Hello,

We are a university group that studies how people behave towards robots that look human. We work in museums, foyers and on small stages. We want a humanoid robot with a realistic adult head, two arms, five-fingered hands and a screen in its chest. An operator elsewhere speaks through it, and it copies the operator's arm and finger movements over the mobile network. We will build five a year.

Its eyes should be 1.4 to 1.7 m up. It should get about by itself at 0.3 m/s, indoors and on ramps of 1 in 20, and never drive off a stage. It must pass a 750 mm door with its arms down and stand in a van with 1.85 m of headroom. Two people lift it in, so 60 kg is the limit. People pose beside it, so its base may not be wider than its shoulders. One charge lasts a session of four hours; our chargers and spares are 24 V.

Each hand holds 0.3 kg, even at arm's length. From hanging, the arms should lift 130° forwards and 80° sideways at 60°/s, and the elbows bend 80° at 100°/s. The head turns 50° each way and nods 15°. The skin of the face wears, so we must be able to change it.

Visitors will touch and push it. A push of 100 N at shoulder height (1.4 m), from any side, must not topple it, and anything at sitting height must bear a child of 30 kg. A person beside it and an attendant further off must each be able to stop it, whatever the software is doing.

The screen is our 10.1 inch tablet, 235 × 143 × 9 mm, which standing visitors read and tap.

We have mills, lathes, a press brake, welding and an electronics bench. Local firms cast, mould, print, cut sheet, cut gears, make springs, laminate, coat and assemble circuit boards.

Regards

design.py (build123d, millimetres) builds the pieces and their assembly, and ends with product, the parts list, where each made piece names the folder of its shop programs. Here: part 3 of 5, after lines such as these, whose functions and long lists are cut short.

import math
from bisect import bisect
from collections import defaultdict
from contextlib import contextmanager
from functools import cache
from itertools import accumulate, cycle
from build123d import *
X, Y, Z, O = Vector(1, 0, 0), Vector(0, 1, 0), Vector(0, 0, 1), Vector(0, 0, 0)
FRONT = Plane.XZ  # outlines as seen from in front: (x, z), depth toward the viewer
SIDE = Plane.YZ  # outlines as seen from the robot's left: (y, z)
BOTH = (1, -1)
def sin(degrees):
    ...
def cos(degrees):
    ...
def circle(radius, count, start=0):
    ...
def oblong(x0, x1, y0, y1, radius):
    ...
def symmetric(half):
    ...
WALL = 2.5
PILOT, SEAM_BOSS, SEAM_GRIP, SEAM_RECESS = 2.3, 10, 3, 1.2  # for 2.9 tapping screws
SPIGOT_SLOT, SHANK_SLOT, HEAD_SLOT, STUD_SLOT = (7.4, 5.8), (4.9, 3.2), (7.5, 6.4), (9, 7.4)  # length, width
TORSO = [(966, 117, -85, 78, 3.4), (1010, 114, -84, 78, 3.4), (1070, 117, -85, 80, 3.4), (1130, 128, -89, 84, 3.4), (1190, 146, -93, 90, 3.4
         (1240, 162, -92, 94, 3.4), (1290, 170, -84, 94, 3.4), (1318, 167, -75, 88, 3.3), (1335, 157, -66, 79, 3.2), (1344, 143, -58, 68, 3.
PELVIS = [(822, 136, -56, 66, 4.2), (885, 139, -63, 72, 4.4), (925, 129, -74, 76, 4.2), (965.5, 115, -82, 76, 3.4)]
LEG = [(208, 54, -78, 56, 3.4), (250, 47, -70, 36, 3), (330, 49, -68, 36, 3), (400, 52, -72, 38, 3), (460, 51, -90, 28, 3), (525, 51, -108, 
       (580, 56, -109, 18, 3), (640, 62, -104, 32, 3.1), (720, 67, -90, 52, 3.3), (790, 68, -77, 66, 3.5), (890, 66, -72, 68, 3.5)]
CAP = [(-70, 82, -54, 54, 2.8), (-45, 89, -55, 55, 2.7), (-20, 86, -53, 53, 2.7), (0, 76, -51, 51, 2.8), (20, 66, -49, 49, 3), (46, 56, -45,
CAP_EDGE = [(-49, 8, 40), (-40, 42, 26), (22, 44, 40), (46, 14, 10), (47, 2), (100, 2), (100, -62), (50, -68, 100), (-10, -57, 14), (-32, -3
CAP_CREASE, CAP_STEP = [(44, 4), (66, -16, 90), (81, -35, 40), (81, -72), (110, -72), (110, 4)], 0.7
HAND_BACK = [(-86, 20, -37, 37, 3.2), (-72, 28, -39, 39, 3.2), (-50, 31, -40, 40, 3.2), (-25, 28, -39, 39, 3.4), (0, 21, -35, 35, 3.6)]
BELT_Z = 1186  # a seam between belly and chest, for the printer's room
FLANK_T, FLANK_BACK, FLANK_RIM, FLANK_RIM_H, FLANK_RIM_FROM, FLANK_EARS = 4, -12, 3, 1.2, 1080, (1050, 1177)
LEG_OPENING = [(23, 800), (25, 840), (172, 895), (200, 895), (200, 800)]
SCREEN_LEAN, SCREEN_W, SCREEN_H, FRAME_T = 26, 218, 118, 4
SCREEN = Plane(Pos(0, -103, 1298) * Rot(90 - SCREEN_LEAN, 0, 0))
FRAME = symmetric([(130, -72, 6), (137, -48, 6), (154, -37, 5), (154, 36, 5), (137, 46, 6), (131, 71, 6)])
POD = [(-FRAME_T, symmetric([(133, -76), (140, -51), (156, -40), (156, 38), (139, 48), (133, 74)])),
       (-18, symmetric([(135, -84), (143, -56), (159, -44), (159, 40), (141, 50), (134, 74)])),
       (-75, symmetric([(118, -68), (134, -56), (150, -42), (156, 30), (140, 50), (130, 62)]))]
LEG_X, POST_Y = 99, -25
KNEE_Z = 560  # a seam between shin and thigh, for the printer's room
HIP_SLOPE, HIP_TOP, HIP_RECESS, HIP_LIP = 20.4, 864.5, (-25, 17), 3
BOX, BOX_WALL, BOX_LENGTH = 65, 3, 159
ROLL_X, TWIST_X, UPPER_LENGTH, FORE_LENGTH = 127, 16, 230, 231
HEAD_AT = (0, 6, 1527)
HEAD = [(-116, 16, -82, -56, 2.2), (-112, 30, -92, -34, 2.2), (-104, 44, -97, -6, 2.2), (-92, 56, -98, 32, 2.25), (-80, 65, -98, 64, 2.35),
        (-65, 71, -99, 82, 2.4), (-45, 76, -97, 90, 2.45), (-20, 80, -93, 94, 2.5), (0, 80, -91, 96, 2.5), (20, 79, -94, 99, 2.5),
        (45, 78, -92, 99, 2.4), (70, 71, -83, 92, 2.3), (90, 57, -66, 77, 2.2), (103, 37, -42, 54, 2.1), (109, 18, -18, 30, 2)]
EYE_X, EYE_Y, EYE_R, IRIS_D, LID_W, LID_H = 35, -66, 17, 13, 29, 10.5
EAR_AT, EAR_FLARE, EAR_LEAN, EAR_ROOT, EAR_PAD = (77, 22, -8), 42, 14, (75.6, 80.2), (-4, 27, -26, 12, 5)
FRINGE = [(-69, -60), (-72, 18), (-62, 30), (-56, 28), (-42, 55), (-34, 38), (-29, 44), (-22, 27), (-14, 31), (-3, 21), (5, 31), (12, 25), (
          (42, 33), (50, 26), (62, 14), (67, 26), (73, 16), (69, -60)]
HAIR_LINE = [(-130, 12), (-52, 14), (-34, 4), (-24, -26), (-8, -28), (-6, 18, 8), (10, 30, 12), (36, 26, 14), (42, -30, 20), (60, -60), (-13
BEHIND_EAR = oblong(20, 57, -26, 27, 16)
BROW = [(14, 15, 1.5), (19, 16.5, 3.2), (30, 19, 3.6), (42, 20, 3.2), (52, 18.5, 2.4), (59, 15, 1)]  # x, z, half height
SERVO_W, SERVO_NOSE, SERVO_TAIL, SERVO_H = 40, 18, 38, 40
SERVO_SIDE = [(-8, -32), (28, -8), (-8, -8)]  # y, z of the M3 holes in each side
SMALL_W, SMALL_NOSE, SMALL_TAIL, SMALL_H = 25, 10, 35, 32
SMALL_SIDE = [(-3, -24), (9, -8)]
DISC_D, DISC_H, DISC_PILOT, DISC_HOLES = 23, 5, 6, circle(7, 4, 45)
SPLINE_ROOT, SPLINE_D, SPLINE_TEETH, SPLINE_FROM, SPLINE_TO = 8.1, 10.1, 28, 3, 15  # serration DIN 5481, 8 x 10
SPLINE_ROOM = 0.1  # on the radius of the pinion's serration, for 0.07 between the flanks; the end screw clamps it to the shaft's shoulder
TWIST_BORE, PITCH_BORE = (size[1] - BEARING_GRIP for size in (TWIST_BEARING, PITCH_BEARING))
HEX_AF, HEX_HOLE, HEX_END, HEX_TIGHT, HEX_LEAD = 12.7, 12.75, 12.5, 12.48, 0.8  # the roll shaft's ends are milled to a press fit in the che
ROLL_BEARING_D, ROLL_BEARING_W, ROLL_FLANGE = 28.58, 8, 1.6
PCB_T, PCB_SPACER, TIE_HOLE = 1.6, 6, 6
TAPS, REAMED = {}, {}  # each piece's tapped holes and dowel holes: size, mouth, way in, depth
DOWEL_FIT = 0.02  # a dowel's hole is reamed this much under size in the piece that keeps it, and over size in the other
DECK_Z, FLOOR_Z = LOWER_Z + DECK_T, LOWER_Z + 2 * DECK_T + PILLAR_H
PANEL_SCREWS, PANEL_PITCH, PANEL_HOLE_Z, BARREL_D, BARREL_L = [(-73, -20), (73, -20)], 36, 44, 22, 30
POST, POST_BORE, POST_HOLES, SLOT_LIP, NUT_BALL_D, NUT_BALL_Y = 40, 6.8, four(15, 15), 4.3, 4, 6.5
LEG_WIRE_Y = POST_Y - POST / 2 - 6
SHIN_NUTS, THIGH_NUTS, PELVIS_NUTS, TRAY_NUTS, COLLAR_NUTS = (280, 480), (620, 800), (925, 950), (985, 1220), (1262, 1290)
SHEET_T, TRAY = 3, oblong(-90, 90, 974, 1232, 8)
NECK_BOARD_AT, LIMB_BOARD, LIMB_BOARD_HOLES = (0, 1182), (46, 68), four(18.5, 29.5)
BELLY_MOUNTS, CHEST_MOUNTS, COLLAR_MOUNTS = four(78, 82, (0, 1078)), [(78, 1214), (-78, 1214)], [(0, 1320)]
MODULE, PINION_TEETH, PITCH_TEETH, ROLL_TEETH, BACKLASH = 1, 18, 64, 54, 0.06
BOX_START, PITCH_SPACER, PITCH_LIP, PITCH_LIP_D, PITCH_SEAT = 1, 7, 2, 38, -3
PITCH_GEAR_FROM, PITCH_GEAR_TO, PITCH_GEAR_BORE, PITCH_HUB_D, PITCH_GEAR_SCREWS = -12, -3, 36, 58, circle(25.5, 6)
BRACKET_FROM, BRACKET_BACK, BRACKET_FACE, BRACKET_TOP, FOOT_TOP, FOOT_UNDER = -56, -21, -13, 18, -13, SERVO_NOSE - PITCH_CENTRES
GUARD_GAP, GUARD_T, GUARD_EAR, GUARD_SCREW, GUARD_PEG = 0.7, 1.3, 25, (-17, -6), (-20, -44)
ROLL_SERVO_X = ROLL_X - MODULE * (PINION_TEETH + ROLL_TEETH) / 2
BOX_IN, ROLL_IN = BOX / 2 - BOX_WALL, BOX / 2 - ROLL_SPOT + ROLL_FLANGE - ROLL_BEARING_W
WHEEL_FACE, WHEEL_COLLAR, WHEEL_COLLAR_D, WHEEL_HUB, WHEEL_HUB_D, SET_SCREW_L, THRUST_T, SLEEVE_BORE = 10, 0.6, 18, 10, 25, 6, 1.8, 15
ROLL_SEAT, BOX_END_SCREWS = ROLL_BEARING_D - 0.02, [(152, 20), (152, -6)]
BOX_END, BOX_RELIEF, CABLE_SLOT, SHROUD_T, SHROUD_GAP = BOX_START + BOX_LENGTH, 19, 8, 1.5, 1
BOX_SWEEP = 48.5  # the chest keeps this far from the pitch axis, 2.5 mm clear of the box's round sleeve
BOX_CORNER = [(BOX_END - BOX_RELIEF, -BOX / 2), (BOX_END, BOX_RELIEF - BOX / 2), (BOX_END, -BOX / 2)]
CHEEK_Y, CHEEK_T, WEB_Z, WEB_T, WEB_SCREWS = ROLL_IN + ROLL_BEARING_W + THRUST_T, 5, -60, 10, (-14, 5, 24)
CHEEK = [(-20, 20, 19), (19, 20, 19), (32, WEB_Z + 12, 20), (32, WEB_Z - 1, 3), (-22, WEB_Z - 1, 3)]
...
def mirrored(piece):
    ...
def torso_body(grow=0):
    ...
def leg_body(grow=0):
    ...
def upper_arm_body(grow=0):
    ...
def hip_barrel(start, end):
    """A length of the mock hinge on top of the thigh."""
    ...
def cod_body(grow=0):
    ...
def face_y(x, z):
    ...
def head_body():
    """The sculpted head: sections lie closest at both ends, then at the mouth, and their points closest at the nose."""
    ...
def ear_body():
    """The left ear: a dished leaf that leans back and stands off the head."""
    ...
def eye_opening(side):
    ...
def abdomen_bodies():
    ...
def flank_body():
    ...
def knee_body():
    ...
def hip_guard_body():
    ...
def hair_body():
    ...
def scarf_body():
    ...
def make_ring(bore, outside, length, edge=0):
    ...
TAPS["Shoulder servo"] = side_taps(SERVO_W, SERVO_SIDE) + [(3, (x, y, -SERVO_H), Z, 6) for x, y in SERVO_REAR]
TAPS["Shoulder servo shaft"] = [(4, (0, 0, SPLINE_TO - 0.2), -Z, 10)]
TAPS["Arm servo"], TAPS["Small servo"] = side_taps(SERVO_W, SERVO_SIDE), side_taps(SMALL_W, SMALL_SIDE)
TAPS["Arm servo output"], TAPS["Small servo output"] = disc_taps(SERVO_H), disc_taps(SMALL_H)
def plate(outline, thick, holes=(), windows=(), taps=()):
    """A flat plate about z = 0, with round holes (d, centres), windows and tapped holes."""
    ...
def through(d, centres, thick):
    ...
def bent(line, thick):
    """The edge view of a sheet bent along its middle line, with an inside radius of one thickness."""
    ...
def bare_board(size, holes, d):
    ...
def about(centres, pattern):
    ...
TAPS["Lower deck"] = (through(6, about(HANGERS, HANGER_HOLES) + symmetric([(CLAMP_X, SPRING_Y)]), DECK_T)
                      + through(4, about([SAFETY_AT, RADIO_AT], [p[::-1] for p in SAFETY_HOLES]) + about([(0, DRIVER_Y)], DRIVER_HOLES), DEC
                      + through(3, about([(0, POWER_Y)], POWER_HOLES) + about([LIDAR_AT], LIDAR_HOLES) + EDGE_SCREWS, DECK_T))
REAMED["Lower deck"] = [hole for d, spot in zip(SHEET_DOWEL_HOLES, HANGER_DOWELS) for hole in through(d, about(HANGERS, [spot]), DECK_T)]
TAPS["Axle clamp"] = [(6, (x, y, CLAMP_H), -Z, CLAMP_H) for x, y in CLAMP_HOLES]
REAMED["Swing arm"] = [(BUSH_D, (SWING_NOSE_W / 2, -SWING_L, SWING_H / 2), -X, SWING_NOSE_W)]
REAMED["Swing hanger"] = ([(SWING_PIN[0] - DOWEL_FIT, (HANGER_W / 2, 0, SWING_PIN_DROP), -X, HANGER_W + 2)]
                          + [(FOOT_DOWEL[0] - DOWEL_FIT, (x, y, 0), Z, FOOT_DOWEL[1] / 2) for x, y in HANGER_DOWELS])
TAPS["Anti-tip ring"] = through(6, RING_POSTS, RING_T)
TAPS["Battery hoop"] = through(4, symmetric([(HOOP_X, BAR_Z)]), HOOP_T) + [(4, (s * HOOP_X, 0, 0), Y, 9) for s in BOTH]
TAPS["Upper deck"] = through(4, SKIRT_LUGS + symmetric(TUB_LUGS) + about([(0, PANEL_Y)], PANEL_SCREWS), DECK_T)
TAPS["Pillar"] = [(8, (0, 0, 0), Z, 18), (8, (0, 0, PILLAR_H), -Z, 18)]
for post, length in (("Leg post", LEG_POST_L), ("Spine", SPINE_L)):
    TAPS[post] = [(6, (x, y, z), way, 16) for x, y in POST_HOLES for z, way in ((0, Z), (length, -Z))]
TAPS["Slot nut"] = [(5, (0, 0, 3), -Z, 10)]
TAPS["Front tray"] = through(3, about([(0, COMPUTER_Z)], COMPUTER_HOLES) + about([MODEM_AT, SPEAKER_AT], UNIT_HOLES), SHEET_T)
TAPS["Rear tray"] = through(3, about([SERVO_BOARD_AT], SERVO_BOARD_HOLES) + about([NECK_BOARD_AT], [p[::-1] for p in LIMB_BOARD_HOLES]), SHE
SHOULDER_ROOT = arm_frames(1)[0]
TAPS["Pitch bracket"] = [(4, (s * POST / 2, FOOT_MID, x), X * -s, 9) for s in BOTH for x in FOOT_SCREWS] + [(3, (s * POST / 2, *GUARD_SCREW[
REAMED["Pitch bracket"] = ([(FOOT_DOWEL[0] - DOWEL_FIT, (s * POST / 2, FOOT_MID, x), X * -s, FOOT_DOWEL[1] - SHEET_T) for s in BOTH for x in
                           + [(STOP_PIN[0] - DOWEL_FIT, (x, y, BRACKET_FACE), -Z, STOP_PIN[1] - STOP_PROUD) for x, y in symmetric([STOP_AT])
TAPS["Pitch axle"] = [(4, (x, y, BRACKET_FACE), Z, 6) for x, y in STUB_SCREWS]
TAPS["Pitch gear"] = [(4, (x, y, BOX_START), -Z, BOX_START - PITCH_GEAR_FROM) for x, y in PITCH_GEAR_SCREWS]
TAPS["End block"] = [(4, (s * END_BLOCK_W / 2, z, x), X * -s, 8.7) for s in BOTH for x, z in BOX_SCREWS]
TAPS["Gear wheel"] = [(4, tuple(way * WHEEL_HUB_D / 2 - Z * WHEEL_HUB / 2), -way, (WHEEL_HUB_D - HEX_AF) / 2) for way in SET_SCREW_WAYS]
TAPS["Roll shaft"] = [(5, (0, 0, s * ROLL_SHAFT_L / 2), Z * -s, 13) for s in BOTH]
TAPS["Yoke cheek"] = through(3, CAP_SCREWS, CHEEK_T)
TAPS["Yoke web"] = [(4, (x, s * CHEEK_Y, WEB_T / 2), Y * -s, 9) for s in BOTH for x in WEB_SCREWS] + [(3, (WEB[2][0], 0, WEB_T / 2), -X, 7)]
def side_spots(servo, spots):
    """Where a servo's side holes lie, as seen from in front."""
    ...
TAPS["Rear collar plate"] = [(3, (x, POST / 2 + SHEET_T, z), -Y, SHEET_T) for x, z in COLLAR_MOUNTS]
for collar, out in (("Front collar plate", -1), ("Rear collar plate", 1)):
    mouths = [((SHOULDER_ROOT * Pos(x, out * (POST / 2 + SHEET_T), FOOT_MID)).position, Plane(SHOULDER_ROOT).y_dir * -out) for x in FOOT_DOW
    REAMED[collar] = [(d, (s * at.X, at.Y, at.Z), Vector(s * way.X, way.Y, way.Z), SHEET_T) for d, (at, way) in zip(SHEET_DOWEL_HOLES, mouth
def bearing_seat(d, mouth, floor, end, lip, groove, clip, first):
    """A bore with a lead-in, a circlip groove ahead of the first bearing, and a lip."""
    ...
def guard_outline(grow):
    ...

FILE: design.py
@cache
def make_left_box_end():
    """Closes the box. The arm's cable swings in a slot too narrow for a finger, and a shroud parts its room from the gears."""
    r, (foot, knee, _), hub = BOX_IN - 0.2, BOX_CORNER, WHEEL_HUB_D / 2 + SHROUD_GAP
    start, teeth, y = ROLL_SERVO_X + SERVO_NOSE + SHROUD_GAP, ROLL_IN - WHEEL_COLLAR - WHEEL_FACE - SHROUD_GAP, BOX_TIE[1]
    face = [(foot[0] + BOX / 2 - r, -r), knee, (BOX_END, r)]
    with BuildPart() as lid:
        add(prism(FRONT, face + [(x - WALL, z) for x, z in face[::-1]], -BOX_IN, r))
        add(prism(FRONT, [*face, (start, r), (start, -r)], teeth - SHROUD_T, teeth))
        add(prism(SIDE, oblong(-r, BOX_IN, -r, r, 2), start, BOX_END), mode=KEEP)
        add([rod((ROLL_X, 0, 0), -Y, 2 * hub, r), brick(start, ROLL_X, -r, 0, -hub, hub)], mode=CUT)
        add(prism(SIDE, oblong(y - CABLE_SLOT / 2, y + CABLE_SLOT / 2, 7 - r, r - 3, 3), start, BOX_END), mode=CUT)
        for x, z in BOX_END_SCREWS:
            add(brick(x - 4, BOX_END - 1, BOX_IN - 9, BOX_IN, z - 4, z + 4))
            add(rod((x, BOX_IN, z), -Y, PILOT, 9), mode=CUT)
    return lid.part


def make_right_box_end():
    return mirrored(make_left_box_end())


def gear_face(teeth):
    """Involute teeth of 20 degrees, the first along +x."""
    pitch = MODULE * teeth / 2
    base, root, tip = pitch * cos(20), pitch - 1.25 * MODULE, pitch + MODULE

    def flank(r, centre, s):
        rolled = [math.tan(a) - a for a in (math.radians(20), math.acos(min(base / r, 1)))]
        angle = centre + s * ((math.pi * MODULE / 2 - BACKLASH) / (2 * pitch) + rolled[0] - rolled[1])
        return Vector(r * math.cos(angle), r * math.sin(angle))

    start, edges, step = max(base, root), [], 2 * math.pi / teeth
    for k in range(teeth):
        for s in BOTH:
            edges.append(Edge.make_spline([flank(start + (tip - start) * f, k * step, s) for f in (0, 0.15, 0.4, 0.7, 1)]))
            if start > root:
                edges.append(Edge.make_line(flank(root, k * step, s), flank(start, k * step, s)))
        edges += [Edge.make_line(flank(tip, k * step, -1), flank(tip, k * step, 1)), Edge.make_line(flank(root, k * step, 1), flank(root, (k + 1) * step, -1))]
    return Face(Wire(edges))


def make_pinion():
    with BuildPart() as pinion:
        add(prism(Plane.XY, gear_face(PINION_TEETH), SPLINE_FROM, SPLINE_TO))
        add(prism(Plane.XY, serration(-SPLINE_ROOM), SPLINE_FROM, SPLINE_TO), mode=CUT)
    return pinion.part


def make_gear_wheel():
    """Two set screws press the shaft into the opposite corner of its hexagon."""
    with BuildPart() as wheel:
        add(prism(Plane.XY, gear_face(ROLL_TEETH), 0, WHEEL_FACE))
        add([rod(O, Z, WHEEL_COLLAR_D, WHEEL_COLLAR, WHEEL_FACE), rod(O, -Z, WHEEL_HUB_D, WHEEL_HUB)])
        add([prism(Plane.XY, hexagon(HEX_HOLE), -WHEEL_HUB, WHEEL_FACE + WHEEL_COLLAR), *bores(TAPS["Gear wheel"])], mode=CUT)
    return wheel.part


ROLL_SHAFT_END, ROLL_SHAFT_STEP = [(HEX_END / 2 - 0.3, ROLL_SHAFT_L / 2), (HEX_AF / 2 + 1.2, ROLL_SHAFT_L / 2 - HEX_LEAD)], CHEEK_Y - 0.5


def make_roll_shaft():
    end = [(0, ROLL_SHAFT_L / 2), *ROLL_SHAFT_END]
    with BuildPart() as shaft:
        add([prism(Plane.XY, hexagon(across), -half, half) for across, half in ((HEX_AF, ROLL_SHAFT_STEP), (HEX_END, ROLL_SHAFT_L / 2))])
        add(turned(end + [(r, -z) for r, z in end[::-1]]), mode=KEEP)
        add(blind(TAPS["Roll shaft"]), mode=CUT)
    return shaft.part


def make_roll_bearing_inner():
    with BuildPart() as ring:
        add(rod(O, Z, 19, ROLL_BEARING_W))
        add(prism(Plane.XY, hexagon(HEX_AF + 0.02), -1, 12), mode=CUT)
    return ring.part


def make_roll_bearing_outer():
    r, w = ROLL_BEARING_D / 2, ROLL_BEARING_W
    with BuildPart() as ring:
        add(turned([(9.53, 0), (r - 0.3, 0), (r, 0.3), (r, w - ROLL_FLANGE), (15.55, w - ROLL_FLANGE), (15.55, w), (9.53, w)]))
    return ring.part


SPACERS = {"Pitch inner spacer": (25.2, 29, PITCH_SPACER), "Pitch outer spacer": (38.5, 41.8, PITCH_SPACER),
           "Spindle inner spacer": (20.2, 23.2, TWIST_SPACER), "Spindle outer spacer": (28.8, 31.8, TWIST_SPACER),
           "Roll sleeve": (SLEEVE_BORE, WHEEL_COLLAR_D, 2 * ROLL_IN - WHEEL_COLLAR - WHEEL_FACE - WHEEL_HUB),
           "Thrust ring": (SLEEVE_BORE, 18.6, THRUST_T)}  # bore, outside, length; the sleeve is faced to suit its box


def make_pitch_inner_spacer():
    return make_ring(*SPACERS["Pitch inner spacer"])


def make_pitch_outer_spacer():
    return make_ring(*SPACERS["Pitch outer spacer"])


def make_spindle_inner_spacer():
    return make_ring(*SPACERS["Spindle inner spacer"])


def make_spindle_outer_spacer():
    return make_ring(*SPACERS["Spindle outer spacer"])


def make_roll_sleeve():
    return make_ring(*SPACERS["Roll sleeve"])


def make_thrust_ring():
    return make_ring(*SPACERS["Thrust ring"])


CHEEK_HOLES = [(x, WEB_Z + WEB_T / 2) for x in WEB_SCREWS]


def make_yoke_cheek():
    return plate(CHEEK, CHEEK_T, [(4.5, CHEEK_HOLES)], [hexagon(HEX_TIGHT)], TAPS["Yoke cheek"])


def flange_holes(spots, thick):
    """Counterbored holes for a spindle's four screws."""
    sunk = turned([(0, 0), (FLANGE_HOLE / 2, 0), (FLANGE_HOLE / 2, FLANGE_GRIP), (FLANGE_SINK / 2, FLANGE_GRIP), (FLANGE_SINK / 2, thick), (0, thick)])
    return [Pos(x, y) * sunk for x, y in spots]


WEB_HOLES = [(TWIST_X + y, x) for x, y in SPINDLE_HOLES]
REAMED["Yoke web"] = [(SPINDLE_DOWEL[0] + DOWEL_FIT, (TWIST_X + y, x, 0), Z, WEB_T) for x, y in SPINDLE_DOWELS]


def make_yoke_web():
    with BuildPart() as web:
        add(prism(Plane.XY, WEB, 0, WEB_T))
        add([*flange_holes(WEB_HOLES, WEB_T), *blind(TAPS["Yoke web"]), *bores(REAMED["Yoke web"])], mode=CUT)
    return web.part


def make_cable_clip():
    eye = (0, -CLIP_REACH, CLIP_BORE / 2 + 1)
    with BuildPart() as clip:
        add([prism(Plane.XY, symmetric([(4, -CLIP_REACH), (4, 4, 3)]), 0, 2), rod(eye, X, CLIP_BORE + 2, 8, -4)])
        add([rod(O, Z, 3.3, 2), rod(eye, X, CLIP_BORE, 8, -4)], mode=CUT)
    return clip.part


# ---------------------------------------------------------------- Spindle unit, upper arm and forearm

TWIST_SERVO = Plane((0, 0, TWIST_Z), Y, Z)
ELBOW_SERVO = Plane((-SERVO_H / 2, 0, -UPPER_LENGTH), -Y, -X)
WRIST_SERVO = Plane((0, 0, WRIST_Z), -X, -Z)
TAPS["Bearing block"] = ([(3, (s * BLOCK_SIZE[0] / 2, k * BLOCK_NARROW, BLOCK_MID), X * -s, 6) for s in BOTH for k in BOTH]
                         + [(3, (k * BLOCK_WIDE, s * BLOCK_SIZE[1] / 2, BLOCK_MID), Y * -s, 6) for s in BOTH for k in BOTH])
TAPS["Spindle"] = [(3, (x, y, SPINDLE_L), -Z, SPINDLE_FLANGE_T) for x, y in SPINDLE_HOLES]
TAPS["Flange adapter"] = [(3, (s * SMALL_W / 2, y, ADAPTER_T / 2), X * -s, 6) for s in BOTH for y in ADAPTER_SCREWS]
REAMED["Spindle"] = [(SPINDLE_DOWEL[0] - DOWEL_FIT, (x, y, SPINDLE_L), -Z, SPINDLE_FLANGE_T) for x, y in SPINDLE_DOWELS]
REAMED["Flange adapter"] = [(SPINDLE_DOWEL[0] + DOWEL_FIT, (x, y, 0), Z, ADAPTER_T) for x, y in SPINDLE_DOWELS]
TAPS["Upper arm plate"], TAPS["Forearm plate"] = through(3, UPPER_MOUNTS, SHEET_T), through(3, FORE_MOUNTS, SHEET_T)
BLOCK = oblong(-BLOCK_SIZE[0] / 2, BLOCK_SIZE[0] / 2, -BLOCK_SIZE[1] / 2, BLOCK_SIZE[1] / 2, 2)
UPPER_SCREWS = [(k * BLOCK_NARROW, TWIST_Z + BLOCK_MID) for k in BOTH] + side_spots(TWIST_SERVO, SERVO_SIDE[:2]) + side_spots(ELBOW_SERVO, SERVO_SIDE[1:2])
ELBOW_SCREWS = side_spots(ELBOW_SERVO, SERVO_SIDE[::2])
CROSS_BARS = sorted({FORE_BOARD_Z + v for _, v in LIMB_BOARD_HOLES})
FORE_SCREWS = [(k * BLOCK_WIDE, WRIST_Z - BLOCK_MID) for k in BOTH]
WRIST_SCREWS = [(y, WRIST_Z - z) for y, z in SMALL_SIDE]

def make_bearing_block():
    with BuildPart() as block:
        add(prism(Plane.XY, BLOCK, BLOCK_FROM, BLOCK_TO))
        add(bearing_seat(TWIST_BORE, BLOCK_FROM, BLOCK_SEAT, BLOCK_TO, BLOCK_LIP_D, TWIST_GROOVE, TWIST_CLIP, DISC_H), mode=CUT)
        add(blind(TAPS["Bearing block"]), mode=CUT)
    return block.part


SPINDLE_BOLTS = circle(7, 4)


def make_spindle():
    with BuildPart() as spindle:
        add(turned([(DISC_PILOT / 2, DISC_H), *SPINDLE, (SPINDLE_BORE / 2, SPINDLE_L), (SPINDLE_BORE / 2, SPINDLE_SEAT), (DISC_PILOT / 2, SPINDLE_SEAT)]))
        with Locations(*[(x, y, SPINDLE_SEAT) for x, y in SPINDLE_BOLTS]):
            Hole(1.6)
        add(bores(TAPS["Spindle"] + REAMED["Spindle"]), mode=CUT)
    return spindle.part


ADAPTER = oblong(-ADAPTER_SIZE[0] / 2, ADAPTER_SIZE[0] / 2, -ADAPTER_SIZE[1] / 2, ADAPTER_SIZE[1] / 2, 2)


def make_flange_adapter():
    with BuildPart() as adapter:
        add(prism(Plane.XY, ADAPTER, 0, ADAPTER_T))
        add([*flange_holes(SPINDLE_HOLES, ADAPTER_T), *blind(TAPS["Flange adapter"]), *bores(REAMED["Flange adapter"])], mode=CUT)
    return adapter.part


def make_upper_arm_plate():
    return plate(UPPER_PLATE, SHEET_T, [(3.4, [*UPPER_SCREWS, *ELBOW_SCREWS, TIE_BAR_AT])], [UPPER_WINDOW], TAPS["Upper arm plate"])


def make_forearm_plate():
    holes = [(3.2, DISC_HOLES), (3.4, FORE_SCREWS + WRIST_SCREWS + [(CROSS_BAR_Y, z) for z in CROSS_BARS]), (DISC_PILOT + 0.2, [(0, 0)]), (5, FORE_TIES)]
    return plate(FORE_PLATE, SHEET_T, holes, [oblong(-6, 6, -108, -85, 5)], TAPS["Forearm plate"])


def servo_shim(between_plates):
    return plate(oblong(-8, 14, -29, -3, 4), (between_plates - SMALL_W) / 2, [(3.4, SMALL_SIDE), (9, [(3, -16)])])


def make_wrist_shim():
    return servo_shim(2 * FORK_X)


def make_cross_bar():
    """Spaces the forearm's plates, and carries the limb board."""
    with BuildPart() as bar:
        add(prism(SIDE, oblong(FORE_BOARD_Y + 4, 11, -4.5, 4.5, 2), -FORK_X, FORK_X))
        for s in BOTH:
            post = (s * LIMB_BOARD_HOLES[0][0], FORE_BOARD_Y, 0)
            add(rod(post, Y, 7, 7))
            add([rod(post, Y, PILOT, 8.6), rod((s * FORK_X, CROSS_BAR_Y, 0), X * -s, PILOT, 8)], mode=CUT)
    return bar.part


def make_tie_bar():
    """Spaces the upper arm's plates; the cable from the shoulder is tied to its post."""
    with BuildPart() as bar:
        add(prism(Plane.XY, [(-4, -SERVO_W / 2), (4, -SERVO_W / 2), (TIE_POST + 5, 0, 10), (4, SERVO_W / 2), (-4, SERVO_W / 2)], -3.5, 3.5))
        add([rod((TIE_POST, 0, 0), Z, 5, 13), rod((TIE_POST - 1.2, 0, 12), Z, 7, 2)])
        add([rod((0, s * SERVO_W / 2, 0), Y * -s, PILOT, 8) for s in BOTH], mode=CUT)
    return bar.part


def make_elbow_cover():
    """A barrel round the elbow servo, about the elbow's axis."""
    half, grip = FORK_X - 1, SERVO_W / 2 + SHEET_T
    spots = [(x, z + UPPER_LENGTH) for x, z in ELBOW_SCREWS]
    with BuildPart() as cover:
        add(rod(O, X, 2 * ELBOW_R, 2 * half, -half))
        fillet(cover.edges().filter_by(GeomType.CIRCLE), 3)
        add(rod(O, X, 2 * (ELBOW_R - WALL), 2 * (half - WALL), WALL - half).cut(*[rod((x, 0, z), Y * s, 10, 30, grip) for x, z in spots for s in BOTH]), mode=CUT)
        add([brick(-30, 30, -50, 50, ELBOW_TOP, 50), prism(SIDE, oblong(-14, 14, -14, 60, 13), -30, 30)], mode=CUT)
        add([rod((x, 0, z), Y * s, d, 30, start) for x, z in spots for s in BOTH for d, start in ((3.4, 1), (6.4, grip + 2))], mode=CUT)
    return cover.part


# ---------------------------------------------------------------- Hand

THUMB = Pos(THUMB_AT) * Rot(0, 0, THUMB_TURN)
# Each digit: its frame at the knuckle, the side on which its push link runs, and that link's length
DIGITS = {name: (Pos(0, y, z), (1 if y > 0 else -1) * (1 if abs(y) > 18 else -1), PUSH_SHORT if abs(y) > 18 else PUSH_LONG) for name, (y, z) in FINGERS.items()}
DIGITS["thumb"] = (THUMB, 1, PUSH_SHORT)
SERVO_FACE = LINK_Y - LINK_T / 2 - 0.1 - HORN_TOP
TAPS["Finger servo horn"] = [(1.6, (HORN_R, 0, HORN_TOP), -Z, 2.8)]


def crank(radius, angle, down=0):
    """A pin's place (x, z) about a pivot that lies `down` the finger."""
    return radius * cos(angle), -radius * sin(angle) - down


def cross_hole(at, d):
    return rod((at[0], 0, at[1]), Y, d, 20, -10)


def link_ends(length, bend=LINK_POSE, next_bend=LINK_POSE):
    return crank(CRANK_R, CRANK_FIXED - bend), crank(CRANK_R, CRANK_DRIVEN + next_bend, length)


def curl(length, bend):
    """How far the crossed link in a bent segment bends the next one."""
    x, z = crank(CRANK_R, CRANK_FIXED - bend, -length)
    span, link = math.hypot(x, z), math.dist(*link_ends(length))
    return 360 - CRANK_DRIVEN - math.degrees(math.atan2(z, x) + math.acos((CRANK_R ** 2 + span ** 2 - link ** 2) / (2 * CRANK_R * span)))


def make_finger_servo():
    with BuildPart() as case:
        add(prism(Plane.XY, oblong(-MICRO_W / 2, MICRO_W / 2, -MICRO_NOSE, MICRO_TAIL, 1), -MICRO_H, 0))
        add(rod(O, -Z, 4.06, 6), mode=CUT)
    return case.part


def make_finger_servo_horn():
    with BuildPart() as horn:
        with BuildSketch(Plane.XY.offset(0.5)):
            SlotCenterPoint((HORN_R / 2, 0), (HORN_R, 0), 5)
        extrude(amount=HORN_TOP - 0.5)
        add(rod(O, Z, 4, 7, -6))
        add(bores(TAPS["Finger servo horn"]), mode=CUT)
    return horn.part


def make_horn_screw():
    shoulder = LINK_T + 0.2
    with BuildPart() as screw:
        add(turned([(0, -2.4), (0.8, -2.4), (0.8, 0), (PIN_D / 2, 0), (PIN_D / 2, shoulder), (2, shoulder), (2, shoulder + 1.2), (0, shoulder + 1.2)]))
        add(brick(-0.25, 0.25, -3, 3, shoulder + 0.6, 5), mode=CUT)
    return screw.part


LINKS = {"Short push link": PUSH_SHORT, "Long push link": PUSH_LONG, "First link": math.dist(*link_ends(FIRST_L)), "Second link": math.dist(*link_ends(MIDDLE_L))}
REAMED |= {name: through(LINK_HOLE, [(0, 0), (0, length)], LINK_T) for name, length in LINKS.items()}


def finger_link(name, bow=0):
    length = LINKS[name]
    with BuildPart(mode=Mode.PRIVATE) as link:
        with BuildSketch():
            if bow:
                with BuildLine():
                    FilletPolyline((0, 0), (bow, 6), (bow, length - 6), (0, length), radius=5)
                    offset(amount=LINK_W / 2)
                make_face()
            else:
                SlotCenterPoint((0, length / 2), (0, length), LINK_W)
            with Locations((0, 0), (0, length)):
                Circle(LINK_HOLE / 2, mode=CUT)
        extrude(amount=LINK_T / 2, both=True)
    return link.part


def make_short_push_link():
    return finger_link("Short push link")


def make_long_push_link():
    return finger_link("Long push link", PUSH_BOW)


def make_first_link():
    return finger_link("First link")


def make_second_link():
    return finger_link("Second link")


def tongue(length, pin):
    """The blade that turns in a neighbouring segment's fork, with its crank pin's hole."""
    r = FINGER_R - 0.2
    with BuildPart(mode=Mode.PRIVATE) as blade:
        with BuildSketch(FRONT):
            Circle(r)
            add(profile([(-r, 0), (r, 0), *([(r, length)] if length < 0 else [(r, 8), (0, length)]), (-r, length)]))
        extrude(amount=TONGUE, both=True)
        add([cross_hole((0, 0), PIVOT_HOLE), cross_hole(crank(CRANK_R, pin), PIN_TIGHT)], mode=CUT)
    return blade.part


def make_knuckle():
    with BuildPart() as knuckle:
        add([tongue(KNUCKLE_FOOT[5], CRANK_FIXED), brick(*KNUCKLE_FOOT)])
        add(brick(0.2 - FINGER_R, 2.5, 0.3 - FORK, FORK - 0.3, 2.2, KNUCKLE_SCREW))  # fills the fork where no link runs, against side knocks
        add(rod((0, 0, KNUCKLE_SCREW), -X, SMALL_PILOT, 8), mode=CUT)
    return knuckle.part


def segment(length, top, bridge):
    """A hollow finger segment with a fork at its far end; its cheeks are bridged from `bridge` down."""
    r = FINGER_R
    with BuildPart(mode=Mode.PRIVATE) as part:
        add(prism(FRONT, [*top, (r, -length - r, r - 0.1), (-r, -length - r, r - 0.1)], -r, r))
        chamfer([e for f in part.faces().filter_by(Axis.Y) for e in f.edges()], 0.9)
        add([brick(-12, 12, -FORK, FORK, 12, -bridge), brick(-12, 12, -FORK, FORK, 9.5 - length, -50), brick(1.5 - r, r - 1.5, -FORK, FORK, 0, -length)], mode=CUT)
        add([cross_hole((0, -length), PIN_TIGHT), cross_hole(link_ends(length)[1], PIN_WAY)], mode=CUT)
    return part.part


def driven_segment(lug_angle):
    r, lug = FINGER_R, crank(HORN_R, lug_angle)
    with BuildPart(mode=Mode.PRIVATE) as first:
        add(segment(FIRST_L, [(-r, r, r - 0.1), (r, r, r - 0.1)], 10))
        add([rod((lug[0], 0, lug[1]), Y * s, 5, r - FORK - 0.2, FORK) for s in BOTH])
        add([cross_hole(at, PIN_TIGHT) for at in ((0, 0), lug, crank(CRANK_R, CRANK_FIXED, FIRST_L))], mode=CUT)
        add(cross_hole(link_ends(FIRST_L)[0], PIN_WAY), mode=CUT)  # the knuckle's crank pin is pressed in through here
    return first.part


def make_first_segment():
    return driven_segment(HORN_START)


def make_thumb_segment():
    return driven_segment(HORN_START + THUMB_OPEN)


def make_grip_pad():
    with BuildPart() as pad:
        add(rod(O, Z, PAD_D, PAD_T))
        fillet(pad.edges().sort_by(Axis.Z)[-1], PAD_T / 2)
    return pad.part


def make_middle_segment():
    r = FINGER_R
    with BuildPart() as middle:
        add([segment(MIDDLE_L, [(-r, -r - 0.8), (r, -r - 0.8)], r), tongue(9.5 - MIDDLE_L, CRANK_DRIVEN)])
    return middle.part


def make_fingertip():
    r = FINGER_R
    with BuildPart() as tip:
        for z, size in ((-r - 0.8, 2 * r), (-TIP_L, 2 * r - 2)):
            with BuildSketch(Plane.XY.offset(z)):
                Rectangle(size, size)
        loft()
        fillet(tip.edges().filter_by_position(Axis.Z, -TIP_L, -r - 2), 4.5)
        add([tongue(-r - 1.5, CRANK_DRIVEN), rod((3.6, 0, -3.2), Y, 4, 2 * FORK - 0.4, 0.2 - FORK), rod((0, 0, -TIP_PAD), -X, PAD_D + 0.6, r)])
    return tip.part


def servo_pocket(lane, push, top, play):
    return brick(-MICRO_W / 2, top, lane * (SERVO_FACE + play), lane * (SERVO_FACE - MICRO_H - play), push - MICRO_NOSE - play, push + MICRO_TAIL + play)


def digit_room(frame, lane, push):
    """What a digit needs cut from the palm: pockets for servo and knuckle, and ways for horn, link and finger."""
    x0, _, y0, y1, z0, z1 = KNUCKLE_FOOT
    return [frame * b for b in (
        servo_pocket(lane, push, 12, 0.1),
        brick(-4, 12, lane * SERVO_FACE, lane * 6, push - 8, push + 8), brick(1, 12, lane * 1.4, lane * 4.5, 0, push),
        brick(x0, 12, y0 - 0.1, y1 + 0.1, 0, z1 + 0.1), brick(-30, 12, -9.1, 9.1, -30, z0 - 0.3),
        rod((0, 0, KNUCKLE_SCREW), -X, 2.4, 12), rod((x0 - 1.5, 0, KNUCKLE_SCREW), -X, 4.8, 12))]


@cache
def hand_body(grow=0):
    return hull(HAND_BACK, grow, 8)


@cache
def make_left_palm():
    board_x, board_z = PALM_BOARD_AT
    with BuildPart() as palm:
        add(hand_body() & brick(PALM_X, PALM_SEAM, -50, 50, -100, 10))
        add(prism(SIDE, oblong(-22, 22, -ADAPTER_T - 3, -0.5, 3), WRIST_BOSS, 0))
        add(THUMB * prism(SIDE, THENAR, PALM_X, PALM_SEAM))
        add(brick(-SMALL_W / 2, 20, -ADAPTER_SIZE[1] / 2 - 0.1, ADAPTER_SIZE[1] / 2 + 0.1, 1, -ADAPTER_T - 0.1), mode=CUT)
        for digit in DIGITS.values():
            add(digit_room(*digit), mode=CUT)
        add([brick(-30, 12, y, 2 * y, -100, PALM_SIDE_END) for y, _ in (FINGERS["index"], FINGERS["little"])], mode=CUT)
        add([brick(-8, 12, HAND_WIRE_Y - 5, HAND_WIRE_Y + 5, 1, -14), brick(-14, 12, HAND_WIRE_Y - 8, HAND_WIRE_Y + 1, -6, -14)], mode=CUT)  # ways for the wrist's and the thumb's leads
        add(rod((-3.3, HAND_WIRE_Y, -2), -Z, 3, 13))  # tie post
        for _, v in PALM_BOARD_HOLES:
            add(rod((0, 0, board_z + v), X, 5.4, board_x))
            add(rod((board_x, 0, board_z + v), -X, SMALL_PILOT, 6.5), mode=CUT)
        add([rod((0, y, -ADAPTER_T / 2), -X, 3.4, 20) for y in ADAPTER_SCREWS], mode=CUT)
        add([rod((PALM_SEAM, y, z), -X, SMALL_PILOT, 6.5) for y, z in HAND_SCREWS], mode=CUT)
        add([THUMB * rod((PALM_SEAM, y, z), -X, SMALL_PILOT, 6.5) for y, z in THUMB_SCREWS], mode=CUT)
    return palm.part


@cache
def make_left_hand_cover():
    pads = [frame * rod((0, lane * (SERVO_FACE - (4 if push == PUSH_SHORT else 21)), push - (0 if push == PUSH_SHORT else 3)), X, 4, 40) for frame, lane, push in list(DIGITS.values())[:4]]
    bosses = [rod((0, y, z), X, 7.4, 40) for y, z in HAND_SCREWS]
    with BuildPart() as cover:
        add(hollow(hand_body(), hand_body(-2), [*pads, *bosses, brick(SMALL_W / 2 + 0.3, 40, -50, 50, -2, 5)]))
        add([brick(-40, PALM_SEAM, -50, 50, -100, 10), *[brick(0, 11, y - 9.1, y + 12 * (1 if y > 18 else 0.76), z - 30, z + 10.2) for y, z in FINGERS.values()]], mode=CUT)
        add([rod((0, y, z), X, d, 40, start) for y, z in HAND_SCREWS for d, start in ((2.4, 0), (4.8, PALM_SEAM + 1.6))], mode=CUT)
    return one(cover.part)


@cache
def make_left_thumb_cover():
    with BuildPart() as cover:
        add(prism(SIDE, THENAR, PALM_SEAM, PALM_SEAM + THUMB_COVER_T))
        fillet(cover.faces().sort_by(Axis.X)[-1].edges(), 3)
        add([brick(0, 10, -1.5, 6, 0, PUSH_SHORT + 8), servo_pocket(1, PUSH_SHORT, MICRO_W / 2 + THUMB_SERVO_ROOM, 0.5)], mode=CUT)
        add([rod((PALM_SEAM, y, z), X, d, 10, start) for y, z in THUMB_SCREWS for d, start in ((2.4, 0), (4.8, 1.6))], mode=CUT)
    return cover.part


def make_right_palm():
    return mirrored(make_left_palm())


def make_right_hand_cover():
    return mirrored(make_left_hand_cover())


def make_right_thumb_cover():
    return mirrored(make_left_thumb_cover())


def make_palm_board():
    with BuildPart() as board:
        add(bare_board(PALM_BOARD, PALM_BOARD_HOLES, 2.4))
        add([rod(at, Z, INLET_PEG_D, PCB_T) for at in about([PALM_INLET], INLET_PEGS)], mode=CUT)
    return board.part


# ---------------------------------------------------------------- Neck and head

NOD_SERVO = Plane((SMALL_H / 2, 0, NOD_Z), -Y, X)
NECK_PLATE_SCREWS = side_spots(NOD_SERVO, SMALL_SIDE) + [(x, NECK_Z + SPINDLE_L + ADAPTER_T / 2) for x in ADAPTER_SCREWS]
HEAD_FORK_BOLTS = SPINDLE_BOLTS[1:]
SKULL_PLANE = Plane((0, SKULL_SEAM, 0), -X, Y)
SKULL_MOUNTS = [Vector(x, HEAD_FORK_Y - HEAD_FORK_T, NOD_Z + z) - Vector(HEAD_AT) for x, z in HEAD_FORK_SCREWS]
BROW_ROOTS = [(s * x, face_y(x, z) - 2, z) for x, z, _ in BROW[1:-2] for s in BOTH]


def make_neck_shim():
    return servo_shim(POST)


def make_neck_plate():
    return plate(oblong(-14, 14, NECK_Z + SPINDLE_L + 0.5, NOD_Z + 9, 3), SHEET_T, [(3.4, NECK_PLATE_SCREWS), (5, [(0, NECK_TIE_Z + k * 4.5) for k in BOTH])])


def make_head_fork():
    with BuildPart() as fork:
        add(prism(Plane.XY, bent(HEAD_FORK_LINE, HEAD_FORK_T), -HEAD_FORK_W / 2, HEAD_FORK_W / 2))
        add(prism(FRONT, symmetric([(15, 0), (15, 43, 5)]), -HEAD_FORK_Y, HEAD_FORK_T - HEAD_FORK_Y))
        with BuildSketch(SIDE):
            SlotCenterPoint((10, 0), (0, 0), DISC_PILOT + 0.2)  # slides over the discs' pilots
            with Locations(*HEAD_FORK_BOLTS):
                Circle(1.7)
        extrude(amount=30, both=True, mode=CUT)
        add([rod((x, 0, z), -Y, 3.4, 40) for x, z in HEAD_FORK_SCREWS], mode=CUT)
    return fork.part


@cache
def under_skin(depth):
    """The head's plain form, `depth` under the skin's surface."""
    return hull([(z * (1 - depth / 112), w * (1 - depth / 80), y0 * (1 - depth / 95), y1 * (1 - depth / 95), n) for z, w, y0, y1, n in HEAD], 0, 18)


def eye_room(side):
    return Pos(side * EYE_X, EYE_Y, 0) * Rot(0, 0, 90) * Solid.make_sphere(EYE_R + 0.2, angle1=-90)


def skin_studs(grow=0):
    return [rod((0, y, z), X * s, SKIN_STUD_D + grow, 6 + 4 * grow, row_at(HEAD, z)[1] - SKIN_T - 4 - 4 * grow) for y, z in SKIN_STUDS for s in BOTH]


@cache
def skull():
    posts = [rod(at, -Y, 9, 80) for at in SKULL_MOUNTS]
    posts += [brick(a.X - 1.5, a.X + 1.5, a.Y, a.Y - 80, a.Z, b.Z) for a, b in zip(SKULL_MOUNTS[::2], SKULL_MOUNTS[1::2])]  # webs between them
    sockets = [rod((s * EYE_X, EYE_Y + WALL, 0), -Y, 2 * (EYE_R + WALL), 40) for s in BOTH]
    with BuildPart(mode=Mode.PRIVATE) as bone:
        add(under_skin(SKIN_T + 0.1))
        add([prism(SIDE, JAW_LINE, -100, 100), brick(-100, 100, -120, 0, -100, -130)], mode=CUT)
        add(under_skin(SKIN_T + WALL + 0.2).cut(*posts, *sockets, *seam_bosses(SKULL_PLANE, SKULL_SCREWS)), mode=CUT)
        add([rod((s * EYE_X, EYE_Y, 0), -Y, d, 40, start) for s in BOTH for d, start in ((2 * EYE_R + 0.4, 0), (6.2, -5))], mode=CUT)
        add([*skin_studs(0.3), *[rod(at, -Y, PILOT, 10) for at in SKULL_MOUNTS]], mode=CUT)
    return one(bone.part)


def make_skull():
    return half_shell(skull(), SKULL_PLANE, SKULL_SCREWS, False)


def make_skull_hatch():
    land = Plane.XY.offset(JAW_LINE[0][1] + NAPE_LAND)
    with BuildPart() as hatch:
        add(half_shell(skull(), SKULL_PLANE, SKULL_SCREWS, True))
        extrude(section(under_skin(SKIN_T + WALL), land, mode=Mode.PRIVATE), amount=2 * NAPE_LAND, both=True, mode=CUT)
    return one(hatch.part)


def ears():
    ear = one(ear_body().fuse(prism(SIDE, oblong(*EAR_PAD), *EAR_ROOT)).cut(brick(0, EAR_ROOT[0], -50, 100, -60, 60)))
    return [ear, ear.mirror(Plane.YZ)]


def brow_holes():
    return [rod(at, Y, ROOT_D, ROOT_L) for at in BROW_ROOTS]


def behind_skin():
    return prism(SIDE, [(130, 130), (SKIN_BACK, 130), *JAW_LINE[1:]], -130, 130)


@cache
def make_face_skin():
    with BuildPart() as skin:
        add(head_body())
        add(behind_skin(), mode=CUT)
        add(under_skin(SKIN_T), mode=CUT)
        add([eye_room(s) for s in BOTH], mode=CUT)
        add([eye_opening(s) for s in BOTH], mode=CUT)
        add(brow_holes(), mode=CUT)
        add([*ears(), *skin_studs()])
    return one(skin.part)


IRIS_SEAT = EYE_R - 3


def make_eyeball():
    with BuildPart() as eye:
        Sphere(EYE_R, arc_size1=0, align=None)
        add(rod(O, -Z, 6, 4))
        add(rod(O, Z, IRIS_D + 0.1, 5, IRIS_SEAT), mode=CUT)
    return eye.part


def make_iris():
    with BuildPart() as iris:
        Sphere(EYE_R)
        add(rod(O, Z, IRIS_D, 5, IRIS_SEAT), mode=KEEP)
    return iris.part


@cache
def make_left_eyebrow():
    sections = [(x, [(face_y(x, z + high * v) - lift, z + high * v) for v, lift in ((-1, 0), (-0.6, 1.3), (0.6, 1.3), (1, 0), (0, 0))]) for x, z, high in BROW]
    with BuildPart() as brow:
        add(Solid.make_loft([SIDE * Wire.make_polygon([(y, z, x) for y, z in corners]) for x, corners in sections]))
        add([rod(at, Y, ROOT_D + 0.05, ROOT_L - 1.8, 1.4) for at in BROW_ROOTS if at[0] > 0])
    return brow.part


def make_right_eyebrow():
    return mirrored(make_left_eyebrow())


def make_wig():
    with BuildPart() as wig:
        add(hair_body())
        add(prism(SIDE, HAIR_LINE, -120, 120), mode=CUT)
        add([prism(FRONT, FRINGE, 30, 130), prism(SIDE, BEHIND_EAR, 76, 120), prism(SIDE, BEHIND_EAR, -120, -76)], mode=CUT)
        add(under_skin(-0.3) & brick(-150, 150, -150, 60, -150, 150), mode=CUT)
        add(under_skin(SKIN_T), mode=CUT)
    return one(wig.part)


def lens_outline(grow=0):
    w, h = LENS_W / 2 + grow, LENS_H / 2 + grow
    return symmetric([(w, h, 7 + grow), (w, -h, 12 + grow)])


def make_spectacle_lens():
    return plate(lens_outline(), LENS_T)


def make_spectacle_frame():
    rim = EYE_X + 1 + LENS_W / 2
    temple = [(rim + 0.3, LENS_Y), (67, LENS_Y), (80.4, -42), (80.4, 8)]
    with BuildPart() as frame:
        with BuildSketch(FRONT.offset(-LENS_Y)):
            with Locations((0, TEMPLE_Z - 2)):
                Rectangle(30, 1.2)
            with Locations(*[(s * (EYE_X + 1), LENS_Z) for s in BOTH]):
                add(profile(lens_outline(0.8)))
                add(profile(lens_outline()), mode=CUT)
        extrude(amount=LENS_T / 2, both=True)
        arm = prism(Plane.XY, bent(temple, 1.2), 1.4, 3)
        add([arm, arm.mirror(Plane.YZ)])
    return frame.part


def make_scarf():
    room = (rod(O, X, 97, 60, -1), prism(SIDE, guard_outline(GUARD_T + 0.05), PITCH_GEAR_FROM - GUARD_GAP - GUARD_T - 0.05, 0),
            brick(-70, 0, -GUARD_EAR - 3, GUARD_EAR + 3, -120, BRACKET_TOP + 0.05), brick(-70, BRACKET_BACK, 0, 46, -120, BRACKET_TOP))
    shoulder = [SHOULDER_ROOT * s for s in room]
    with BuildPart() as scarf:
        add([scarf_body(), Pos(0, 20, TORSO[-1][0] - 4) * turned([(0, 0), (66, 0, 12), (78, 48), (0, 48)])])
        add([prism(Plane.XY, oblong(-60, 60, -48, 50, 46), 1300, 1500), prism(Plane.XY, oblong(-68, 68, -52, 96, 62), 1405, 1500)], mode=CUT)
        add(Pos(HEAD_AT) * under_skin(-3), mode=CUT)
        for cut in shoulder:
            add([cut, cut.mirror(Plane.YZ)], mode=CUT)
        add([brick(-150, 150, -150, 150, 1300, TORSO[-1][0]), SCREEN * brick(-140, 140, 0, POD[0][1][5][1] + 0.2, -60, 20)], mode=CUT)
    return one(scarf.part)


# ---------------------------------------------------------------- Shells


def studs(rows, spots, grow=0):
    """The studs behind a plate; they stand in pockets of the shell that carries it."""
    return [rod((x, skin_y(rows, x, z) + STUD_L, z), -Y, STUD_D + grow, 30) for x, z in spots]


def stud_seats(rows, spots):
    return [(x, skin_y(rows, x, z) + STUD_L + WALL, z) for x, z in spots]


def stud_pads(rows, spots):
    return [rod(seat, -Y, STUD_D + 2 * WALL, 40) for seat in stud_seats(rows, spots)]


def stud_holes(rows, spots):
    return studs(rows, spots, STUD_ROOM) + [rod(seat, -Y, STUD_HOLE, 5) for seat in stud_seats(rows, spots)]


def on_studs(body, under, rows, spots):
    with BuildPart(mode=Mode.PRIVATE) as part:
        add(body)
        add(under.cut(*studs(rows, spots)), mode=CUT)
        add([rod(seat, -Y, PILOT, 10.2) for seat in stud_seats(rows, spots)], mode=CUT)
    return one(part.part)

def mounts(feet, way, d):
    """Posts that reach from a shell to the frame, and their counterbored holes."""
    hole = turned([(0, -1), (0.56 * d, -1), (0.56 * d, MOUNT_GRIP), (d + 0.3, MOUNT_GRIP), (d + 0.3, 120), (0, 120)])
    return [rod(foot, way, 2 * d + 5, 120) for foot in feet], [Plane(foot, z_dir=way) * hole for foot in feet]


def level(low, high):
    return brick(-400, 400, -400, 400, low, high)


def back_feet(spots):
    return [(x, POST / 2 + SHEET_T, z) for x, z in spots]


FLANK_SCREWS = [Vector(row_at(TORSO, z)[1] + 3, FLANK_BACK + 2, z) for z in FLANK_EARS]


def at_flank_screws(d, length):
    return [rod((s * p.X, p.Y, p.Z), X * -s, d, length) for s in BOTH for p in FLANK_SCREWS]


@cache
def belly():
    posts, holes = mounts(back_feet(BELLY_MOUNTS), Y, 3)
    spots = sum(ABDOMEN_STUDS, symmetric(FLANK_STUDS))
    with BuildPart(mode=Mode.PRIVATE) as shell:
        add(hollow(torso_body() & level(900, BELT_Z - 0.3), torso_body(-WALL), posts + stud_pads(TORSO, spots) + seam_bosses(TORSO_SEAM, BELLY_SCREWS) + at_flank_screws(8, 11)))
        add(holes + stud_holes(TORSO, spots) + at_flank_screws(PILOT, 11), mode=CUT)
        add([brick(-45, 45, 60, 120, z, z + 4) for z in range(1010, 1060, 12)], mode=CUT)  # air inlet
    return one(shell.part)


def make_belly_front():
    return half_shell(belly(), TORSO_SEAM, BELLY_SCREWS, False)


def make_belly_back():
    return half_shell(belly(), TORSO_SEAM, BELLY_SCREWS, True)


TABLET_FLOOR = -FRAME_T - TABLET[2] - TABLET_PAD
TABLET_PORT = (0, -35, -FRAME_T - TABLET[2])


@cache
def chest():
    posts, holes = mounts(back_feet(CHEST_MOUNTS + COLLAR_MOUNTS), Y, 3)
    top, (w, h, _) = TORSO[-1][0], TABLET
    inside = [*posts, *seam_bosses(TORSO_SEAM, CHEST_SCREWS), level(top - WALL, top + 9), SCREEN * brick(-170, 170, -90, 90, TABLET_FLOOR - WALL, 30)]
    stop_pad = STOP_BUTTON * turned([(0, 0), (STOP_PAD_D / 2, 0), (STOP_PAD_D / 2 + 4, -5), (0, -5)])
    pod_room = faceted([(TABLET_FLOOR - WALL, symmetric([(130, -78), (138, -52), (153, -41), (153, 36), (128, 52)])), (-70, symmetric([(114, -64), (128, -52), (143, -40), (148, 26), (124, 44)]))], SCREEN)
    with BuildPart(mode=Mode.PRIVATE) as shell:
        add([torso_body() & level(BELT_Z, 1400), faceted(POD, SCREEN)])
        add(torso_body(-WALL).cut(*inside), mode=CUT)
        add(pod_room, mode=CUT)
        add([prism(Plane.XY, NECK_OPENING, top - 6, 1400), prism(Plane(TABLET_AT), oblong(-w / 2 - 0.5, w / 2 + 0.5, -h / 2 - 0.5, h / 2 + 0.5, 5), TABLET_FLOOR, 5),
             prism(SCREEN, oblong(-95, 95, -50, 42, 10), -30, 0), *holes], mode=CUT)
        for size, deep in ((STUD_SLOT, -TABLET_FLOOR), (SHANK_SLOT, 20)):
            add([SCREEN * locating_hole(size, spot, FRAME_SCREWS[0], -deep, 0) for spot in FRAME_SCREWS], mode=CUT)
        add([brick(s * 36, s * 81, 60, 120, z, z + 4) for s in BOTH for z in range(1245, 1295, 12)], mode=CUT)  # air outlets
        add([stop_pad, CAMERA * rod(O, -Z, CAMERA_D + 3, 14, 3)])
        add([STOP_BUTTON * rod(O, -Z, BARREL_D + 0.3, 12), STOP_BUTTON * rod(O, -Z, 38, 8, STOP_WALL)], mode=CUT)  # IEC 60947-5-1, 22 mm
        add(CAMERA * turned([(0, 9), (4.5, 9), (1.5, 0), (CAMERA_D / 2 + 0.05, 0), (CAMERA_D / 2 + 0.05, -CAMERA_L), (0, -CAMERA_L)]), mode=CUT)
        add([SCREEN * brick(u, u + 3, -95, -60, -24, -40) for u in range(24, 72, 8)], mode=CUT)  # sound slots under the screen
        sweep = SHOULDER_ROOT * rod(O, X, 2 * BOX_SWEEP, 70, -3)
        add([sweep, sweep.mirror(Plane.YZ)], mode=CUT)
    return one(shell.part)


def make_chest_front():
    return half_shell(chest(), TORSO_SEAM, CHEST_SCREWS, False)


def make_chest_back():
    return half_shell(chest(), TORSO_SEAM, CHEST_SCREWS, True)


def make_screen_frame():
    with BuildPart() as frame:
        with BuildSketch():
            add(profile(FRAME))
            RectangleRounded(SCREEN_W, SCREEN_H, 2, mode=CUT)
        extrude(amount=-FRAME_T)
        chamfer(frame.faces().sort_by(Axis.Z)[-1].outer_wire().edges(), 1.2)
        for u, v in FRAME_SCREWS:
            add(rod((u, v, TABLET_FLOOR), Z, STUD_D, -TABLET_FLOOR - 1))
            add(rod((u, v, TABLET_FLOOR), Z, PILOT, 9), mode=CUT)
    return frame.part


def make_tablet():
    with BuildPart() as tablet:
        with BuildSketch(Plane.XY.offset(-FRAME_T)):
            RectangleRounded(*TABLET[:2], 6)
        extrude(amount=-TABLET[2])
        with Locations(TABLET_PORT):
            Box(9, 3.4, 14, mode=CUT)  # USB-C
    return tablet.part


def make_camera():
    with BuildPart() as camera:
        add(rod(O, -Z, CAMERA_D, CAMERA_L))
        add(rod(O, -Z, 2.5, 0.5), mode=CUT)
    return camera.part


def make_tablet_pad():
    w, h, _ = TABLET
    return plate(oblong(1 - w / 2, w / 2 - 1, 1 - h / 2, h / 2 - 1, 6), 1.5 * TABLET_PAD, windows=[oblong(-100, 100, -52, 52, 6)])


def abdomen_plate(k):
    return on_studs(abdomen_bodies()[k], torso_body(0.3), TORSO, ABDOMEN_STUDS[k])


def make_lower_abdomen_plate():
    return abdomen_plate(0)


def make_middle_abdomen_plate():
    return abdomen_plate(1)


def make_upper_abdomen_plate():
    return abdomen_plate(2)


@cache
def make_left_flank_plate():
    with BuildPart() as flank:
        add([flank_body(), *[rod(at, -X, 9, 6) for at in FLANK_SCREWS]])
        add([rod(at, X, d, 8, start) for at in FLANK_SCREWS for d, start in ((3.2, -7), (6.4, 0))], mode=CUT)
    return on_studs(flank.part, torso_body(0.3), TORSO, FLANK_STUDS)


def make_right_flank_plate():
    return mirrored(make_left_flank_plate())


@cache
def pelvis():
    posts, holes = mounts([(0, POST / 2, z) for z in PELVIS_NUTS], Y, 5)
    opening = prism(FRONT, LEG_OPENING, -120, 120)
    crotch = TORSO_SEAM * rod((*PELVIS_SCREWS[2], 0), Z, SEAM_BOSS + 4, 300, -150)
    with BuildPart(mode=Mode.PRIVATE) as shell:
        add([hull(PELVIS, 0, 8), cod_body()])
        add(hull(PELVIS, -WALL, 8).cut(*posts, *seam_bosses(TORSO_SEAM, PELVIS_SCREWS[:2]), crotch, level(800, PELVIS[0][0] + WALL)), mode=CUT)
        add(cod_body(-WALL) & level(860, 960), mode=CUT)
        add([opening, opening.mirror(Plane.YZ), *holes], mode=CUT)
    return one(shell.part)


def make_pelvis_front():
    return half_shell(pelvis(), TORSO_SEAM, PELVIS_SCREWS, False)


def make_pelvis_back():
    return half_shell(pelvis(), TORSO_SEAM, PELVIS_SCREWS, True)


def leg_shell(outer, nuts, screws, spots, lid=()):
    posts, holes = mounts([(0, POST_Y + POST / 2, z) for z in nuts], Y, 5)
    with BuildPart(mode=Mode.PRIVATE) as shell:
        add(hollow(outer, leg_body(-WALL), [*posts, *stud_pads(LEG, spots), *seam_bosses(LEG_SEAM, screws), *lid]))
        add([*holes, *stud_holes(LEG, spots), brick(-20.5, 20.5, LEG_WIRE_Y - 8, POST_Y + 20.5, 820, 900)], mode=CUT)
    return one(shell.part)


def over_hip(drop):
    return HIP_PLANE * brick(-150, 150, -150, 150, -drop, 100)


@cache
def shin():
    return leg_shell(leg_body() & level(FLOOR_Z + 0.5, KNEE_Z - 0.3), SHIN_NUTS, SHIN_SCREWS, KNEE_STUDS)


@cache
def thigh():
    return leg_shell(leg_body().cut(level(0, KNEE_Z), over_hip(THIGH_DROP)), THIGH_NUTS, THIGH_SCREWS, HIP_STUDS, [over_hip(THIGH_DROP + WALL)])


def make_shin_front():
    return half_shell(shin(), LEG_SEAM, SHIN_SCREWS, False)


def make_shin_back():
    return half_shell(shin(), LEG_SEAM, SHIN_SCREWS, True)


@cache
def make_left_thigh_front():
    with BuildPart() as shell:
        add([half_shell(thigh(), LEG_SEAM, THIGH_SCREWS, False), hip_barrel(HIP_RECESS[0] + 0.5, HIP_RECESS[1] - 0.5)])
    return shell.part


@cache
def make_left_thigh_back():
    return half_shell(thigh(), LEG_SEAM, THIGH_SCREWS, True)


def make_right_thigh_front():
    return mirrored(make_left_thigh_front())


def make_right_thigh_back():
    return mirrored(make_left_thigh_back())


def make_knee_guard():
    return on_studs(knee_body(), leg_body(0.4), LEG, KNEE_STUDS)


@cache
def make_left_hip_guard():
    body = hip_guard_body().cut(brick(-100, 100, HIP_BACK, 100, 700, 950), brick(-26, 26, LEG_WIRE_Y - 9, 100, 700, 950))
    return on_studs(body, leg_body(0.4).cut(over_hip(THIGH_DROP - 0.4)), LEG, HIP_STUDS)


def make_right_hip_guard():
    return mirrored(make_left_hip_guard())


CAP_FEET, CAP_FRONT_FEET = ([(x, s * (CHEEK_Y + CHEEK_T), z) for x, z in spots] for s, spots in ((1, CAP_SCREWS), (-1, CAP_SCREWS[:1])))


@cache
def make_left_shoulder_cap():
    """Two screws hold it to the rear cheek and one to the front cheek, over whose top a post lies."""
    (posts, holes), (front_posts, front_holes) = mounts(CAP_FEET, Y, 3), mounts(CAP_FRONT_FEET, -Y, 3)
    with BuildPart() as cap:
        add(hollow(hull(CAP, 0, 9), hull(CAP, -WALL, 9), [*posts, *front_posts, rod((0, -CHEEK_Y - 1, CHEEK[0][1] + 4.3), -Y, 8, 40)]))
        add(prism(FRONT, CAP_EDGE, -70, 70), mode=KEEP)
        add(holes + front_holes, mode=CUT)
        add(prism(FRONT, CAP_CREASE, -70, 70).cut(hull(CAP, -CAP_STEP, 9)), mode=CUT)
    return one(cap.part)


def make_right_shoulder_cap():
    return mirrored(make_left_shoulder_cap())


UPPER_FEET = [(x, SERVO_W / 2 + SHEET_T, z) for x, z in UPPER_MOUNTS]


def rib_cuts(grow=0):
    """Three curved bars across the biceps."""
    a, b = RIB_SPAN
    with BuildSketch(mode=Mode.PRIVATE) as bars:
        for z in BICEPS_RIBS:
            SlotArc(Edge.make_three_point_arc((a, z + RIB_SAG), ((a + b) / 2, z), (b, z + RIB_SAG)), RIB_W + 2 * grow)
    return [prism(FRONT, face, 15, 70) for face in bars.faces()]


@cache
def upper_arm_shell():
    posts, holes = mounts(UPPER_FEET, Y, 3)
    with BuildPart(mode=Mode.PRIVATE) as shell:
        add(hollow(upper_arm_body(), upper_arm_body(-WALL), posts + seam_bosses(UPPER_SEAM, UPPER_SEAM_SCREWS)))
        add([rod(at, X * -s, ARCH_BOSS, 8) for s, at in zip(BOTH, ARCH_SCREWS)])
        add([prism(SIDE, ELBOW_ARCH, -60, 60), *holes, *[rod(at, X * -s, SMALL_PILOT, 8) for s, at in zip(BOTH, ARCH_SCREWS)]], mode=CUT)
    return one(shell.part)


@cache
def make_left_biceps_shell():
    with BuildPart() as shell:
        add(half_shell(upper_arm_shell(), UPPER_SEAM, UPPER_SEAM_SCREWS, False))
        add(rib_cuts(0.15), mode=CUT)
    return shell.part


@cache
def make_left_biceps_ribs():
    """The ribs stand through slots in the shell, from a backing that is glued inside it."""
    with BuildPart() as ribs:
        add([bar & upper_arm_body(0.8) for bar in rib_cuts()])
        add(brick(RIB_SPAN[0] + 4, RIB_SPAN[1] - 5, -70, -15, BICEPS_RIBS[0] + RIB_SAG + 3, BICEPS_RIBS[-1] - 1) & upper_arm_body(-WALL - 0.1))
        add(upper_arm_body(-WALL - 1.7), mode=CUT)
    return one(ribs.part)


@cache
def make_left_triceps_shell():
    return half_shell(upper_arm_shell(), UPPER_SEAM, UPPER_SEAM_SCREWS, True)
